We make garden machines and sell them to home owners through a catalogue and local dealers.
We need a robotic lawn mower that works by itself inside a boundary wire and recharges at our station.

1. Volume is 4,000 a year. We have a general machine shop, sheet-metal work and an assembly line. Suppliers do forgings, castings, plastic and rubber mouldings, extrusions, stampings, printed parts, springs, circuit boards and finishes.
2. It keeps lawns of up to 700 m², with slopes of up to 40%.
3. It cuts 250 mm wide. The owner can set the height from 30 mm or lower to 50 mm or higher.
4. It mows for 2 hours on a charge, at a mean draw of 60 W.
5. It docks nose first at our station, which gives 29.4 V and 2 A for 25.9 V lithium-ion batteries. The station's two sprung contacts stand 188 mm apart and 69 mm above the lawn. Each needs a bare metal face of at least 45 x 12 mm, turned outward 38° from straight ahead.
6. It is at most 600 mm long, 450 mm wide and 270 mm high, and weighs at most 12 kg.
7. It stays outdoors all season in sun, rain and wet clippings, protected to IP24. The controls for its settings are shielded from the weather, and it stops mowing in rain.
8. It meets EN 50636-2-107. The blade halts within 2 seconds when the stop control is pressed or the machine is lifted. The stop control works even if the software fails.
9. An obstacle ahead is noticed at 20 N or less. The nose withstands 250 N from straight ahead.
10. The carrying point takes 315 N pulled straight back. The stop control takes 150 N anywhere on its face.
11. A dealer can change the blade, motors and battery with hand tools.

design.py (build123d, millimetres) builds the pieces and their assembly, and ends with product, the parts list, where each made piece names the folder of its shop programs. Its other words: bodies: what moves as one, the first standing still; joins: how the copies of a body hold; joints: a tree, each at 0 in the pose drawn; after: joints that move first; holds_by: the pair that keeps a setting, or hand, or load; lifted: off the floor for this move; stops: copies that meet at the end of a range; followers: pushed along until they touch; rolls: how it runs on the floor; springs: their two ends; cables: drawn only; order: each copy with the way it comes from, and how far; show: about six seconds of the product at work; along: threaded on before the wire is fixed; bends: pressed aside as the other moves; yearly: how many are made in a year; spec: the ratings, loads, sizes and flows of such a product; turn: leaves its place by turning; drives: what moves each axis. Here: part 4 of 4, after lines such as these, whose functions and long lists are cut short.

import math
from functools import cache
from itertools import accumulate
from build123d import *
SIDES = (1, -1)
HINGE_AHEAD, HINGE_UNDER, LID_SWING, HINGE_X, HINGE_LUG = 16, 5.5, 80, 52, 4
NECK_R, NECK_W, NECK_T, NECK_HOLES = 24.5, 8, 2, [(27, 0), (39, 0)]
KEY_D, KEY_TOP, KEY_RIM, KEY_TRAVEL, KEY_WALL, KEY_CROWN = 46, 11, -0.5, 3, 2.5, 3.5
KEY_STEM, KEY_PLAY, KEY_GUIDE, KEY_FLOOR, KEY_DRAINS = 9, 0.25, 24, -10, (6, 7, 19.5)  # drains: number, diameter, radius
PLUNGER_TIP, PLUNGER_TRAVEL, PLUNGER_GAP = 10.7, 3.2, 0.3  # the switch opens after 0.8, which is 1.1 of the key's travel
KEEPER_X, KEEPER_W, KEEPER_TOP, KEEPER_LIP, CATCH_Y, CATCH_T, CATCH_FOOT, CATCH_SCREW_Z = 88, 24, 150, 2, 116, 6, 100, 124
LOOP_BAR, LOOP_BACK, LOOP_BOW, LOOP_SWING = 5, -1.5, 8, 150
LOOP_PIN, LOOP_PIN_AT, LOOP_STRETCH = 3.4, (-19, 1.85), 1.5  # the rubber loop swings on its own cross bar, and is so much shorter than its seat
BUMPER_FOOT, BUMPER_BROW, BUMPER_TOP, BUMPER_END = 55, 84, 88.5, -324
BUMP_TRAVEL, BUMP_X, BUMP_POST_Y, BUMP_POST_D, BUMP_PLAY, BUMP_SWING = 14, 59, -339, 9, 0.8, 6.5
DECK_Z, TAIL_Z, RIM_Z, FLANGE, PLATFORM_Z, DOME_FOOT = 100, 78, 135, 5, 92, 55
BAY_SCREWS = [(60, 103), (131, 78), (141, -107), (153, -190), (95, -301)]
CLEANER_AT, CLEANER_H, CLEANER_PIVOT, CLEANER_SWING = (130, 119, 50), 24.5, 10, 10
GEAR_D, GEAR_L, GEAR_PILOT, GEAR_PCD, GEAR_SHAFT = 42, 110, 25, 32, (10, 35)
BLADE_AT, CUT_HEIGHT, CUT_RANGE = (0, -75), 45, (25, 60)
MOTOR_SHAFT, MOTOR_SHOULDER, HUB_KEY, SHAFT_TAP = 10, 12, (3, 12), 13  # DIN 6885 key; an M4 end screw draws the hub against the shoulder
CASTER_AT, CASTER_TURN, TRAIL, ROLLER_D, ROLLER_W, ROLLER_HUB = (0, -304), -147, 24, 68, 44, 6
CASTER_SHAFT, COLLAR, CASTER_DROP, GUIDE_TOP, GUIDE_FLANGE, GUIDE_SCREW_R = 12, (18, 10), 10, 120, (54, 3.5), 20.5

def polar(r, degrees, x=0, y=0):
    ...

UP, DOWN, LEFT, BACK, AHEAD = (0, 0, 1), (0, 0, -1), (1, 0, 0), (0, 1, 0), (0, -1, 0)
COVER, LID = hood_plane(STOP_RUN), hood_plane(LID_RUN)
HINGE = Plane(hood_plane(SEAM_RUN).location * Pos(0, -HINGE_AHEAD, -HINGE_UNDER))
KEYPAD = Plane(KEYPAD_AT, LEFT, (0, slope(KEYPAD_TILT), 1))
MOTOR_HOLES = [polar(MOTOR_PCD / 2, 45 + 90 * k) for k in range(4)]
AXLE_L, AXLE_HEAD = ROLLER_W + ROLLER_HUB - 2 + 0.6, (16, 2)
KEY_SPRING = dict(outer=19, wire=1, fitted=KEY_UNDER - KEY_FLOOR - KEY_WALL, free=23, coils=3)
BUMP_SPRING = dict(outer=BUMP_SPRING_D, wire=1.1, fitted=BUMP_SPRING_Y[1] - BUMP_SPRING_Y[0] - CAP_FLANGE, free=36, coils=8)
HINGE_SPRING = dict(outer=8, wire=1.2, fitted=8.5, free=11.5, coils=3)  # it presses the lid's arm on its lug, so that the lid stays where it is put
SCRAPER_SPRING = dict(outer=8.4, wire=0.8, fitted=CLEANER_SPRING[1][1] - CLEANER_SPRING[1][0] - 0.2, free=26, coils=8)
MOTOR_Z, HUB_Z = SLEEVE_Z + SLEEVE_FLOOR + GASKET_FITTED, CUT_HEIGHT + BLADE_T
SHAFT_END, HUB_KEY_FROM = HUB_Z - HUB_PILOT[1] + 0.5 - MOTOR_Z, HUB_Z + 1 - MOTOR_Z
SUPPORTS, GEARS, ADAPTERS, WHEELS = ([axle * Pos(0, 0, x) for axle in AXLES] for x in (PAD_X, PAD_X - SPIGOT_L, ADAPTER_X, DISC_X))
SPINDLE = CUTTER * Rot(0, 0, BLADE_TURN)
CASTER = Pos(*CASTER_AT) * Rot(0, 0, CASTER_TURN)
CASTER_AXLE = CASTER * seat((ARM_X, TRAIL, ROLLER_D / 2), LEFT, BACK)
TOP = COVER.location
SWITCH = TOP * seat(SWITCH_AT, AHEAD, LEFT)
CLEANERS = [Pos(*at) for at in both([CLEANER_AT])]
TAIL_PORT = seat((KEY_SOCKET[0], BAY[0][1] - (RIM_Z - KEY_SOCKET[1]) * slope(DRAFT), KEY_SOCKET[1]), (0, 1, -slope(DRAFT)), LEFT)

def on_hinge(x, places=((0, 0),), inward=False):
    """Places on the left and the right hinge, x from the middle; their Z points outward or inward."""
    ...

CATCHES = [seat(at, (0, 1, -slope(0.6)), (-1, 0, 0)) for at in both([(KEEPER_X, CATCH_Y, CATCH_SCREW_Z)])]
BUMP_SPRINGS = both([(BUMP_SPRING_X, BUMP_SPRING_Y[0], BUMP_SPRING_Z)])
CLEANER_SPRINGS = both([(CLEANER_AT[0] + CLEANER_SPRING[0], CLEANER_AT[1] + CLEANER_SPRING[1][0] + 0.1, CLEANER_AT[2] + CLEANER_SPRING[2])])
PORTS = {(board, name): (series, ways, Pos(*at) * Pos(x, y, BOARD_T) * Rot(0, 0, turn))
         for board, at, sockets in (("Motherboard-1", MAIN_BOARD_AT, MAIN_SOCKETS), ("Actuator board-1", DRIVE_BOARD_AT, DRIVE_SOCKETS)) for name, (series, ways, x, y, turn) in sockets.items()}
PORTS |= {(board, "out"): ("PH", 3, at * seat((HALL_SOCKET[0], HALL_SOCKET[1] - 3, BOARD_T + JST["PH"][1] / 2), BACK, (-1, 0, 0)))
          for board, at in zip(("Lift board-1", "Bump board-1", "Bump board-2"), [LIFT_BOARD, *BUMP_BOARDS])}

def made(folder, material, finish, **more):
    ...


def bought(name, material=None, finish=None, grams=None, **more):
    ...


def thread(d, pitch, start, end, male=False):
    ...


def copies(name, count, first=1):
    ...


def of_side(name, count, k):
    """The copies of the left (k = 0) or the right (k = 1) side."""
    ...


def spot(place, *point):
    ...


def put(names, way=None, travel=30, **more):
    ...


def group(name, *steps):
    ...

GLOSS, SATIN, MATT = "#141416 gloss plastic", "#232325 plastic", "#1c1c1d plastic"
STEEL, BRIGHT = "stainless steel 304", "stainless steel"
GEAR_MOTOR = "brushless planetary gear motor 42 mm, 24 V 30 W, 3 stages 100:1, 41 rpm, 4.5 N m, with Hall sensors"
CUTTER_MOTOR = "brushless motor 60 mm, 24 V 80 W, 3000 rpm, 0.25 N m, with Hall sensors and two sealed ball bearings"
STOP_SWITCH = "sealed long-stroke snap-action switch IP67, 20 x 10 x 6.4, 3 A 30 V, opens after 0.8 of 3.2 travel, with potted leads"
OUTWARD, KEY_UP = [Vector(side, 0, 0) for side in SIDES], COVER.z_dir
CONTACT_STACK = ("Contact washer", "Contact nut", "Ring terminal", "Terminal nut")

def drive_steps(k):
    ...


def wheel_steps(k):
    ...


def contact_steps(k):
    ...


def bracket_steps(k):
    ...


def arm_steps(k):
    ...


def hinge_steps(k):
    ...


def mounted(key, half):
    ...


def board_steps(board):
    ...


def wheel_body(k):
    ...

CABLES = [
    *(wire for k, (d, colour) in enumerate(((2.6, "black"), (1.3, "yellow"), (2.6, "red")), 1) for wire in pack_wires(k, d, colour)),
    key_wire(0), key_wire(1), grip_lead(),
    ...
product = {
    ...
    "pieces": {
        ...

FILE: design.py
        "Blade": made("blade", "stainless steel 420", BRIGHT),
        "Caster guide": made("caster_guide", "acetal (POM)", MATT),
        "Bellows": made("bellows", "rubber EPDM", "black rubber"),
        "Caster shaft": made("caster_shaft", "stainless steel 303", BRIGHT),
        "Caster carrier": made("caster_carrier", STEEL, BRIGHT),
        "Caster axle": made("caster_axle", "stainless steel 303", BRIGHT),
        "Caster roller": made("caster_roller", "acetal (POM)", SATIN),
        "Lift cover": made("lift_cover", "ABS", "grey plastic"),
        "Wheel gear motor": bought(GEAR_MOTOR, "mild steel S235", "steel", 766, threads=[thread(3, 0.5, (*at, 0), (*at, -8)) for at in (polar(GEAR_PCD / 2, 45 + 90 * k) for k in range(4))]),
        "Gear motor shaft": bought(GEAR_MOTOR, "stainless steel 420", BRIGHT, 34),
        "Blade motor": bought(CUTTER_MOTOR, "mild steel S235", "blackened steel", 802, threads=[thread(5, 0.8, (*at, 0), (*at, 9)) for at in MOTOR_HOLES]),
        "Blade motor shaft": bought(CUTTER_MOTOR, "stainless steel 420", BRIGHT, 48, threads=[thread(4, 0.7, (0, 0, SHAFT_END), (0, 0, SHAFT_END + SHAFT_TAP))]),
        "Battery": bought("lithium-ion battery pack 25.9 V 2.5 Ah, seven 18650 cells with protection board and thermistor", "PVC", "blue plastic", 400),
        "Battery pad": bought("self-adhesive foam pad 100 x 18 x 3", "foam", "black foam", 0.6),
        "Vent membrane": bought("self-adhesive acoustic and pressure vent, microporous film on a polyester ring, 14 across for an 8 mm hole, IP67", "PET", "white plastic", 0.05),
        "Roof socket": bought("circular connector M12 A, 17 pins, panel, front mount, 30 V, 1.5 A, IP67", "brass C360", "nickel", 22,
                              threads=[thread(16, 1.5, (0, 0, -15), (0, 0, 0), True), thread(12, 1, (0, 0, -5), (0, 0, 4))]),
        "Roof socket nut": bought("panel nut M16 x 1.5", "brass C360", "nickel", 2.8, threads=[thread(16, 1.5, (0, 0, 0), (0, 0, 3))]),
        "Shell plug": bought("circular cable plug M12 A, 17 pins, angled, moulded onto its cable, 30 V, 1.5 A, IP67", "PA6", "black plastic", 23, threads=[thread(12, 1, (0, 0, -4.5), (0, 0, 4), True)]),
        "Boundary coil": bought("pick-up coil 150 mH on a ferrite core, 16 x 28, with leads", "copper", "copper", 28),
        "Keypad": bought("membrane keypad 102 x 72 with four keys and five LEDs, self-adhesive, with a JST PH 10-way socket at its back", "PET", "grey plastic", 10),
        "Keypad plug": bought("JST PH 10-way plug, keyed, 2 A 100 V", "PA6", "#ece8dc plastic", 0.8),
        "Loom clip": bought("P-clip for 6 mm cable, 10 wide", "PA6", "black plastic", 0.6),
        "Grip switch": bought("self-adhesive safety edge 8 x 8 x 100, IP67, closes at 10 N, 8k2 end resistor, with a two-core lead", "rubber EPDM", "black rubber", 6),
        "Stop switch": bought(STOP_SWITCH, "pbt", "black plastic", 1.6),
        "Stop switch plunger": bought(STOP_SWITCH, "pbt", "red plastic", 0.02),
        "Key socket": bought("sealed two-pole panel socket M16, 10 A", "PA6", "black plastic", 8, threads=[thread(16, 1, (0, 0, 0), (0, 0, -14), True)]),
        "Socket seal": bought("rubber washer 22 x 16 x 1", "rubber EPDM", "black rubber", 0.2),
        "Lift cover seal": bought("rubber washer 30 x 22 x 2", "rubber EPDM", "black rubber", 0.8),
        "Pivot seal": bought("rubber washer 14 x 8.4 x 2", "rubber EPDM", "black rubber", 0.24),
        "Socket nut": bought("panel nut M16 x 1", "brass C360", "nickel", 3, threads=[thread(16, 1, (0, 0, 0), (0, 0, 3))]),
        "Safety key": bought("two-pole bridging plug 10 A", "PA6", "#4f8fe0 plastic", 5),
        "Contact stud": bought("weld stud M4 x 20, ISO 13918 PT, stainless A2", STEEL, BRIGHT, 2.1, threads=[thread(4, 0.7, (0, 0, 2), (0, 0, 20), True)]),
        "Ring terminal": bought("bare ring terminal M4, 1.5 mm2", "copper", "tin", 0.8),
        "Grommet": bought("push-in sealing grommet, EPDM, 12 mm hole, 3 mm wall, cable 2.5 to 3.5", "rubber EPDM", "black rubber", 1),
        **{f"{series}{ways} {half}": bought(f"JST {series} {ways}-way {half}, keyed, {amps} A 100 V", "PA6", "#ece8dc plastic", round(grams * ways, 2))
           for series, ways, _ in PORTS.values() for amps, grams in [(2, 0.08) if series == "PH" else (10, 0.45)] for half in ("socket", "plug")},
        "Pivot rubber": bought("rubber washer 16 x 8.4 x 3", "rubber EPDM", "black rubber", 0.55),
        "Pivot sleeve": bought("spacer sleeve 8 x 4.3 x 7", STEEL, BRIGHT, 2),
        "Shaft key": bought("parallel key DIN 6885 A 3 x 3 x 16", "steel C45", "steel", 1.1),
        "Hub key": bought("parallel key DIN 6885 A 3 x 3 x 12", "steel C45", "steel", 0.8),
        "Hub washer": bought("large washer ISO 7093 4.3 x 12 x 1", STEEL, BRIGHT, 0.8),
        "Bearing circlip": bought("bore circlip DIN 472 40 x 1.75, groove 42.5 x 1.85", "stainless spring steel 301", BRIGHT, 5),
        "Support circlip": bought("shaft circlip DIN 471 75 x 2.5, groove 72 x 2.65", "stainless spring steel 301", BRIGHT, 25),
        "Ring spacer": bought("spacer sleeve 8 x 4.3 x 12", STEEL, BRIGHT, 3.4),
        **{name: bought("large washer 3.7 x 14 x 1", STEEL, BRIGHT, 1.1) for name in ("Key washer", "Post washer", "Cleaner washer")},
        **{name: bought(standard) for standard, names in {
            "BEARING 6203": ("Wheel bearing outer ring", "Wheel bearing inner ring"),  # 2RS: its lip seals shut the drive's bore; they are drawn as part of the rings
            "ORING 42.5x2": ("Support seal",),
            "MAGNET 8x4": ("Lift magnet", "Bump magnet"),
            "STANDOFF M3x8": ("Standoff",),
            "INSERT M4x8": ("Deck insert", "Handle insert", "Board insert", "Catch insert", "Shell insert"),
            "INSERT M5x10": ("Bumper insert",),
            "INSERT M5x5": ("Support insert",),
        }.items() for name in names},
        **{name: bought(standard, STEEL, BRIGHT) for standard, names in {
            "TAPPING 3.5x9.5": ("Bump board screw", "Grille screw", "Cover screw", "Post screw"),
            "TAPPING 3.5x13": ("Guide screw", "Lift board screw", "Plate screw", "Battery screw", "Bay screw", "Key screw", "Switch bracket screw", "Side guard screw", "Cleaner screw"),
            "ISO4762 M2x10": ("Switch screw",),
            "ISO4762 M3x10": ("Actuator board screw",),
            "ISO4762 M3x10 with locking patch": ("Gear screw",),
            "ISO4762 M4x8 with locking patch": ("Blade screw",),
            "ISO4762 M4x16": ("Motherboard screw",),
            "ISO4762 M4x25 with locking patch": ("Ring screw",),
            "ISO4762 M4x30 with locking patch": ("Pivot screw",),
            "ISO4762 M5x10 with locking patch": ("Support screw",),
            "ISO4762 M5x12 with locking patch": ("Motor screw",),
            "ISO4762 M5x30": ("Clamp screw",),
            "ISO4762 M8x12 with locking patch": ("Wheel screw",),
            "ISO7380 M3x10": ("Arm screw",),
            "ISO7380 M4x12": ("Catch screw",),
            "ISO7380 M4x12 with locking patch": ("Hub screw",),
            "ISO7380 M4x20": ("Hinge screw", "Disc screw"),
            "ISO7380 M4x45": ("Rear guard screw",),
            "ISO7380 M5x20": ("Bracket screw",),
            "ISO7380 M6x12 with locking patch": ("Axle screw",),
            "ISO7380 M8x16 with locking patch": ("Carrier screw",),
            "ISO4026 M4x5 with locking patch": ("Adapter grub screw",),
            "ISO4032 M2": ("Switch nut",),
            "ISO4032 M4": ("Contact nut",),
            "ISO10511 M3": ("Arm nut",),
            "ISO10511 M4": ("Disc nut", "Terminal nut", "Hinge nut"),
            "ISO7089 M3": ("Board washer",),
            "ISO7089 M4": ("Pivot washer", "Contact washer"),
            "ISO7089 M5": ("Motor washer",),
            "ISO7089 M8": ("Wheel washer", "Carrier washer"),
            "ISO2338 2.5x16": ("Rain probe",),
            "ISO2338 6x60": ("Guide pin",),
            "DIN6799 9": ("Caster clip",),
        }.items() for name in names},
    },
    "bodies": {
        "chassis": ["Chassis-1"],
        "left wheel": wheel_body(0),
        "right wheel": wheel_body(1),
        "cutter carriage": ["Motor support-1", "Motor gasket-1", "Blade motor-1", "Support circlip-1", *copies("Motor washer", 4), *copies("Motor screw", 4)],
        "blade": ["Blade motor shaft-1", "Hub key-1", "Blade hub-1", "Hub washer-1", "Hub screw-1", "Blade-1", *copies("Blade screw", 4)],
        "caster": ["Caster shaft-1", "Lift magnet-1", "Caster clip-1", "Caster carrier-1", "Carrier washer-1", "Carrier screw-1", "Caster axle-1", "Axle screw-1"],
        "roller": ["Caster roller-1"],
        "bumper": ["Bumper-1", *(copy for name in ("Bump magnet", "Post washer", "Post screw", "Contact support", "Charging contact", "Contact stud", *CONTACT_STACK) for copy in copies(name, 2))],
        "stop key": ["Stop key-1", "Key washer-1", "Key screw-1"],
        "plunger": ["Stop switch plunger-1"],
        "lid": ["Keypad lid-1", *copies("Hinge arm", 2), *copies("Arm screw", 4), *copies("Arm nut", 4)],
        "left cleaner": ["Left wheel cleaner-1"],
        "right cleaner": ["Right wheel cleaner-1"],
        "left catch": ["Catch loop-1"],
        "right catch": ["Catch loop-2"],
    },
    "joins": [
        *([copy, "Chassis-1", "press"] for name, count in (("Deck insert", 4), ("Handle insert", 4), ("Board insert", 4), ("Catch insert", 2), ("Bumper insert", 4), ("Support insert", 8))
          for copy in copies(name, count)),
        *([copy, "Shell-1", "press"] for copy in copies("Shell insert", 2)),
        *([copy, "Actuator plate-1", "press"] for copy in copies("Standoff", 4)),
        *([copy, "Top cover-1", "glue"] for copy in copies("Rain probe", 4)),
        *([copy, "Chassis-1", "glue"] for copy in copies("Boundary coil", 2)),
        *([f"{a}-{k}", f"{b}-{k}", how] for k in (1, 2) for a, b, how in (("Wheel bearing inner ring", "Hexagon adapter", "press"), ("Contact stud", "Charging contact", "weld"))),
        ["Guide pin-1", "Chassis-1", "glue"], ["Lift magnet-1", "Caster shaft-1", "glue"], ["Keypad-1", "Shell-1", "glue"], ["Grip switch-1", "Handle-1", "glue"],
        *([f"{name}-{k}", host, "glue"] for name, host in (("Bump magnet", "Bumper-1"), ("Battery pad", "Chassis-1")) for k in (1, 2)), ["Vent membrane-1", "Bay cover-1", "glue"],
        *([f"Bearing circlip-{k}", f"Wheel support-{k}", "snap"] for k in (1, 2)), ["Support circlip-1", "Motor support-1", "snap"], ["Caster clip-1", "Caster shaft-1", "snap"],
        *([copy, "Chassis-1", "snap"] for copy in copies("Grommet", 3)),
        *(join for key in PORTS for join in ([mounted(key, "socket"), key[0], "solder"], [mounted(key, "plug"), mounted(key, "socket"), "press"])),
        ["Bellows-1", "Caster guide-1", "press"], ["Safety key-1", "Key socket-1", "press"], ["Keypad plug-1", "Keypad-1", "press"],
    ],
    "joints": [
        *({"name": f"{side} wheel", "type": "hinge", "on": "chassis", "moves": f"{side} wheel", "at": spot(at, 0, 0, 0), "axis": [1, 0, 0]} for side, at in zip(("left", "right"), SUPPORTS)),
        {"name": "cutting height", "type": "slide", "on": "chassis", "moves": "cutter carriage", "at": [*BLADE_AT, DECK_Z], "axis": [0, 0, 1],
         "range": [height - CUT_HEIGHT for height in CUT_RANGE], "holds_by": ["Height clamp-1", "Motor support-1"]},
        {"name": "blade", "type": "hinge", "on": "cutter carriage", "moves": "blade", "at": [*BLADE_AT, MOTOR_Z], "axis": [0, 0, 1]},
        {"name": "caster", "type": "turn-slide", "on": "chassis", "moves": "caster", "at": [*CASTER_AT, DECK_Z], "axis": [0, 0, 1], "range": [-CASTER_DROP, 0], "lifted": True, "holds_by": "load"},
        {"name": "roller", "type": "hinge", "on": "caster", "moves": "roller", "at": spot(CASTER_AXLE, 0, 0, AXLE_L / 2), "axis": list(Plane(CASTER_AXLE).z_dir)},
        {"name": "bump", "type": "turn-slide", "on": "chassis", "moves": "bumper", "at": [0, BUMP_POST_Y, BUMPER_TOP], "axis": [0, 1, 0], "about": [0, 0, 1],
         "range": {"slide": [0, BUMP_TRAVEL], "turn": [-BUMP_SWING, BUMP_SWING]}, "after": {"bump.slide": BUMP_TRAVEL / 2}},
        {"name": "stop key", "type": "slide", "on": "chassis", "moves": "stop key", "at": list(COVER.origin), "axis": list(-KEY_UP), "range": [0, KEY_TRAVEL]},
        {"name": "stop switch", "type": "slide", "on": "chassis", "moves": "plunger", "at": spot(SWITCH, -2.5, PLUNGER_TIP, 3.2), "axis": list(-KEY_UP), "range": [0, PLUNGER_TRAVEL]},
        {"name": "keypad lid", "type": "hinge", "on": "chassis", "moves": "lid", "at": list(HINGE.origin), "axis": [1, 0, 0], "range": [0, LID_SWING], "holds_by": ["Hinge arm-1", "Top cover-1"]},
        *({"name": f"{side} cleaner", "type": "hinge", "on": "chassis", "moves": f"{side} cleaner", "at": spot(at, 0, 0, 10), "axis": [0, 0, way], "range": [0, CLEANER_SWING]}
          for side, at, way in zip(("left", "right"), CLEANERS, SIDES)),
        *({"name": f"{side} catch", "type": "hinge", "on": "chassis", "moves": f"{side} catch", "at": spot(at, 0, *LOOP_PIN_AT), "axis": [-1, 0, 0], "range": [0, LOOP_SWING], "holds_by": [loop, "Shell-1"]}
          for side, at, loop in zip(("left", "right"), CATCHES, copies("Catch loop", 2))),
    ],
    "drives": [
        *({"joint": f"{side} wheel", "by": [f"Wheel gear motor-{k}", f"Gear motor shaft-{k}"], "rated": 4.5, "peak": 7, "speed": 246} for k, side in ((1, "left"), (2, "right"))),
        {"joint": "blade", "by": ["Blade motor-1", "Blade motor shaft-1"], "rated": 0.25, "peak": 0.4, "speed": 18000},
    ],
    "stops": [
        {"joint": "cutting height", "at": CUT_RANGE[0] - CUT_HEIGHT, "between": ["Motor support-1", "Chassis-1"]},
        {"joint": "cutting height", "at": CUT_RANGE[1] - CUT_HEIGHT, "between": ["Support circlip-1", "Deck ring-2"]},
        {"joint": "caster.slide", "at": -CASTER_DROP, "between": ["Caster clip-1", "Caster guide-1"]},
        {"joint": "caster.slide", "at": 0, "between": ["Caster shaft-1", "Caster guide-1"]},
        *({"joint": "bump.slide", "at": at, "between": ["Bumper-1", "Left bumper bracket-1"]} for at in (0, BUMP_TRAVEL)),
        {"joint": "stop key", "at": 0, "between": ["Key washer-1", "Top cover-1"]},
        {"joint": "stop key", "at": KEY_TRAVEL, "between": ["Stop key-1", "Top cover-1"]},
        {"joint": "keypad lid", "at": 0, "between": ["Keypad lid-1", "Shell-1"]},
        {"joint": "keypad lid", "at": LID_SWING, "between": ["Hinge arm-1", "Top cover-1"]},
        *({"joint": f"{side.lower()} cleaner", "at": at, "between": [f"{side} wheel cleaner-1", "Handle-1"]} for side in ("Left", "Right") for at in (0, CLEANER_SWING)),
    ],
    "followers": [{"joint": "stop switch", "between": ["Stop switch plunger-1", "Key screw-1"], "toward": -1}],
    "bends": [[f"{name}-{k}", by] for name, by in (("Soft cap", "Bumper-1"), ("Catch loop", "Shell-1")) for k in (1, 2)],
    "springs": [
        {"copy": "Key spring-1", "from": ["chassis", spot(TOP, 0, 0, KEY_FLOOR + KEY_WALL)], "to": ["stop key", spot(TOP, 0, 0, KEY_FLOOR + KEY_WALL + KEY_SPRING["fitted"])]},
        *({"copy": copy, "from": ["lid", spot(at, 0, 0, 0)], "to": ["chassis", spot(at, 0, 0, HINGE_SPRING["fitted"])]} for copy, at in zip(copies("Hinge spring", 2), on_hinge(HINGE_X + NECK_T))),
        *({"copy": copy, "from": ["bumper", [x, y, z]], "to": ["chassis", [x, y + BUMP_SPRING["fitted"], z]]} for copy, (x, y, z) in zip(copies("Bumper spring", 2), BUMP_SPRINGS)),
        *({"copy": copy, "from": ["chassis", [x, y, z]], "to": [f"{side} cleaner", [x, y + SCRAPER_SPRING["fitted"], z]]}
          for copy, side, (x, y, z) in zip(copies("Cleaner spring", 2), ("left", "right"), CLEANER_SPRINGS)),
    ],
    "rolls": {"along": [0, -1, 0], "wheels": [["left wheel", "Tyre-1"], ["right wheel", "Tyre-2"]]},
    "cables": CABLES,
    "order": [
        put("Chassis-1"),
        put([*copies("Deck insert", 4), *copies("Handle insert", 4), *copies("Bumper insert", 4)], DOWN, 60), put([*copies("Board insert", 4), "Guide pin-1"], UP, 60),
        *(put(of_side("Support insert", 4, k), OUTWARD[k]) for k in (0, 1)), put(copies("Catch insert", 2), BACK), put(copies("Grommet", 3), UP, 60),
        *drive_steps(0), *drive_steps(1),
        group("cutter", put("Motor support-1"), put("Motor gasket-1", UP, 90), put(["Blade motor-1", "Blade motor shaft-1"], UP, 120), put(copies("Motor washer", 4), DOWN), put(copies("Motor screw", 4), DOWN)),
        put("@cutter", UP, 130), put("Deck gasket-1", DOWN, 70), put("Deck ring-1", DOWN, 70),
        group("clamp", put("Height clamp-1"), put("Clamp screw-1", LEFT, 40)), put("@clamp", DOWN, 70),
        put(copies("Ring spacer", 2), DOWN, 60), put("Deck ring-2", DOWN, 60), put(copies("Ring screw", 4), DOWN, 70), put("Support circlip-1", DOWN),
        put("Hub key-1", Plane(SPINDLE).x_dir, 10), put("Blade hub-1", DOWN), put("Hub washer-1", DOWN), put("Hub screw-1", DOWN),
        put("Caster guide-1", DOWN, 70), put(copies("Guide screw", 3), DOWN, 60), put("Bellows-1", DOWN, 50),
        group("bumper", put("Bumper-1"), put(copies("Bump magnet", 2), UP), *contact_steps(0), *contact_steps(1)),
        put("@bumper", path=[[0, 0, -3], [0, -110, 0]]), *bracket_steps(0), *bracket_steps(1),
        put(copies("Bracket screw", 4), DOWN, 60), put(copies("Post washer", 2), DOWN, 50), put(copies("Post screw", 2), DOWN, 50),
        group("caster", put("Caster shaft-1"), put("Lift magnet-1", UP), put("Caster carrier-1", DOWN), put("Carrier washer-1", DOWN, 60), put("Carrier screw-1", DOWN, 70),
              group("roller", put("Caster axle-1"), put("Caster roller-1", -Plane(CASTER_AXLE).z_dir, 60)), put("@roller", Plane(CASTER_AXLE).z_dir, 60), put("Axle screw-1", -Plane(CASTER_AXLE).z_dir)),
        put("@caster", DOWN, 90), put("Caster clip-1", Plane(CASTER).y_dir, 14),
        put("Lift cover seal-1", UP, 50), put("Lift cover-1", UP, 50), *board_steps("Lift board-1"), *board_steps("Bump board-1"), *board_steps("Bump board-2"),
        put([*copies("Lift board screw", 2), *copies("Bump board screw", 4)], UP, 50),
        put([*copies("Boundary coil", 2), "Board support-1"], UP, 90), *board_steps("Motherboard-1"), put(copies("Motherboard screw", 4), UP, 60),
        group("actuator", put("Actuator plate-1"), put(copies("Standoff", 4), DOWN)), put("@actuator", UP, 50), put(copies("Plate screw", 4), UP, 50),
        *board_steps("Actuator board-1"), put(copies("Board washer", 4), UP, 50), put(copies("Actuator board screw", 4), UP, 50),

        put("Socket seal-1", Plane(TAIL_PORT).z_dir), put("Key socket-1", Plane(TAIL_PORT).z_dir), put("Socket nut-1", -Plane(TAIL_PORT).z_dir, 25),
        put(copies("Battery pad", 2), UP, 60), put(copies("Battery", 2), UP, 90), put(copies("Battery bracket", 4), UP, 70), put(copies("Battery screw", 4), UP, 70),
        # the grip switch's lead goes through its grommet and is plugged in while the bay is open
        group("handle", put("Handle-1"), put(["Grip switch-1", *copies("Cleaner spring", 2)], DOWN), put(["Left wheel cleaner-1", "Right wheel cleaner-1"], DOWN, 40),
              put(copies("Cleaner washer", 2), DOWN), put(copies("Cleaner screw", 2), DOWN)),
        put("@handle", DOWN, 60), put("Rear guard-1", DOWN), put(copies("Rear guard screw", 4), DOWN, 60),
        put(["Main gasket-1", *copies("Pivot sleeve", 2)], UP, 50), put(copies("Pivot seal", 2), UP, 50),
        group("bay cover", put("Bay cover-1"), put(["Vent membrane-1", "Socket seal-2"], UP), put("Roof socket-1", UP), put("Roof socket nut-1", DOWN, 50)),
        put("@bay cover", UP, 60), put(copies("Bay screw", 2 * len(BAY_SCREWS)), UP, 60), put(copies("Pivot rubber", 2), UP, 60),
        group("shell", put("Shell-1"), put(copies("Shell insert", 2), DOWN, 70), put("Keypad-1", KEYPAD.z_dir, 50), put("Keypad plug-1", -KEYPAD.z_dir),
              put("Grille-1", AHEAD), put(copies("Grille screw", 2), BACK, 20),
              group("top cover", put("Top cover-1"), put(copies("Rain probe", 4), KEY_UP), put("Key spring-1", KEY_UP), put("Stop key-1", KEY_UP), put("Key washer-1", -KEY_UP), put("Key screw-1", -KEY_UP),
                    group("switch", put("Switch bracket-1"), put(["Stop switch-1", "Stop switch plunger-1"], -COVER.y_dir), put(copies("Switch nut", 2), COVER.y_dir), put(copies("Switch screw", 2), -COVER.y_dir)),
                    put("@switch", -KEY_UP), put("Loom clip-1", -KEY_UP), put(copies("Switch bracket screw", 2), -KEY_UP),
                    group("lid", put("Keypad lid-1"), *arm_steps(0), *arm_steps(1)), put("@lid", (0, 1, -0.3), 50), *hinge_steps(0), *hinge_steps(1)),
              put("@top cover", KEY_UP, 70), put(copies("Cover screw", 6), -KEY_UP),
              put("Left side guard-1", OUTWARD[0], 40), put("Right side guard-1", OUTWARD[1], 40), put(copies("Side guard screw", 6), DOWN, 70)),
        put("Shell plug-1", UP), put("@shell", UP, 190), put(copies("Pivot washer", 2), DOWN, 100), put(copies("Pivot screw", 2), DOWN, 130),
        put(copies("Catch loop", 2), path=[[0, 0, LOOP_STRETCH + KEEPER_LIP + 0.5], [0, 30, 0]]), put(copies("Catch plate", 2), BACK), put(copies("Catch screw", 2), BACK),
        *wheel_steps(0), *wheel_steps(1),
        put("Blade-1", DOWN, 50), put(copies("Blade screw", 4), DOWN, 50), put("Safety key-1", Plane(TAIL_PORT).z_dir, 40),
    ],
    "show": [
        {"move": {"keypad lid": LID_SWING}, "seconds": 0.7},
        {"move": {"keypad lid": 0, "cutting height": -12}, "seconds": 0.7},
        {"move": {"blade": 720, "roll": 80, "caster.turn": -CASTER_TURN, "roller": 130}, "seconds": 1},
        {"move": {"blade": 3240, "roll": 600, "roller": 1000}, "seconds": 2, "steady": True},
        {"move": {"blade": 3600, "bump.slide": BUMP_TRAVEL}, "seconds": 0.3, "steady": True},
        {"move": {"blade": 4680, "bump.slide": 0, "roll": 400, "caster.turn": -CASTER_TURN - 180, "roller": 1330}, "seconds": 1},
        {"move": {"blade": 4860, "stop key": KEY_TRAVEL}, "seconds": 0.5},
    ],
    "spec": {"size": [396, 540, 238], "grams": 10700, "volts": 25.9, "watts": 60, "ip": 24, "run_hours": 2,
             "loads": [{"on": "Bumper-1", "newtons": 250, "way": [0, 1, 0]}, {"on": "Handle-1", "newtons": 315, "way": [0, 1, 0]}, {"joint": "stop key", "newtons": 150},
                       {"joint": "left wheel", "newton_metres": 4.5}, {"joint": "right wheel", "newton_metres": 4.5}]},
}
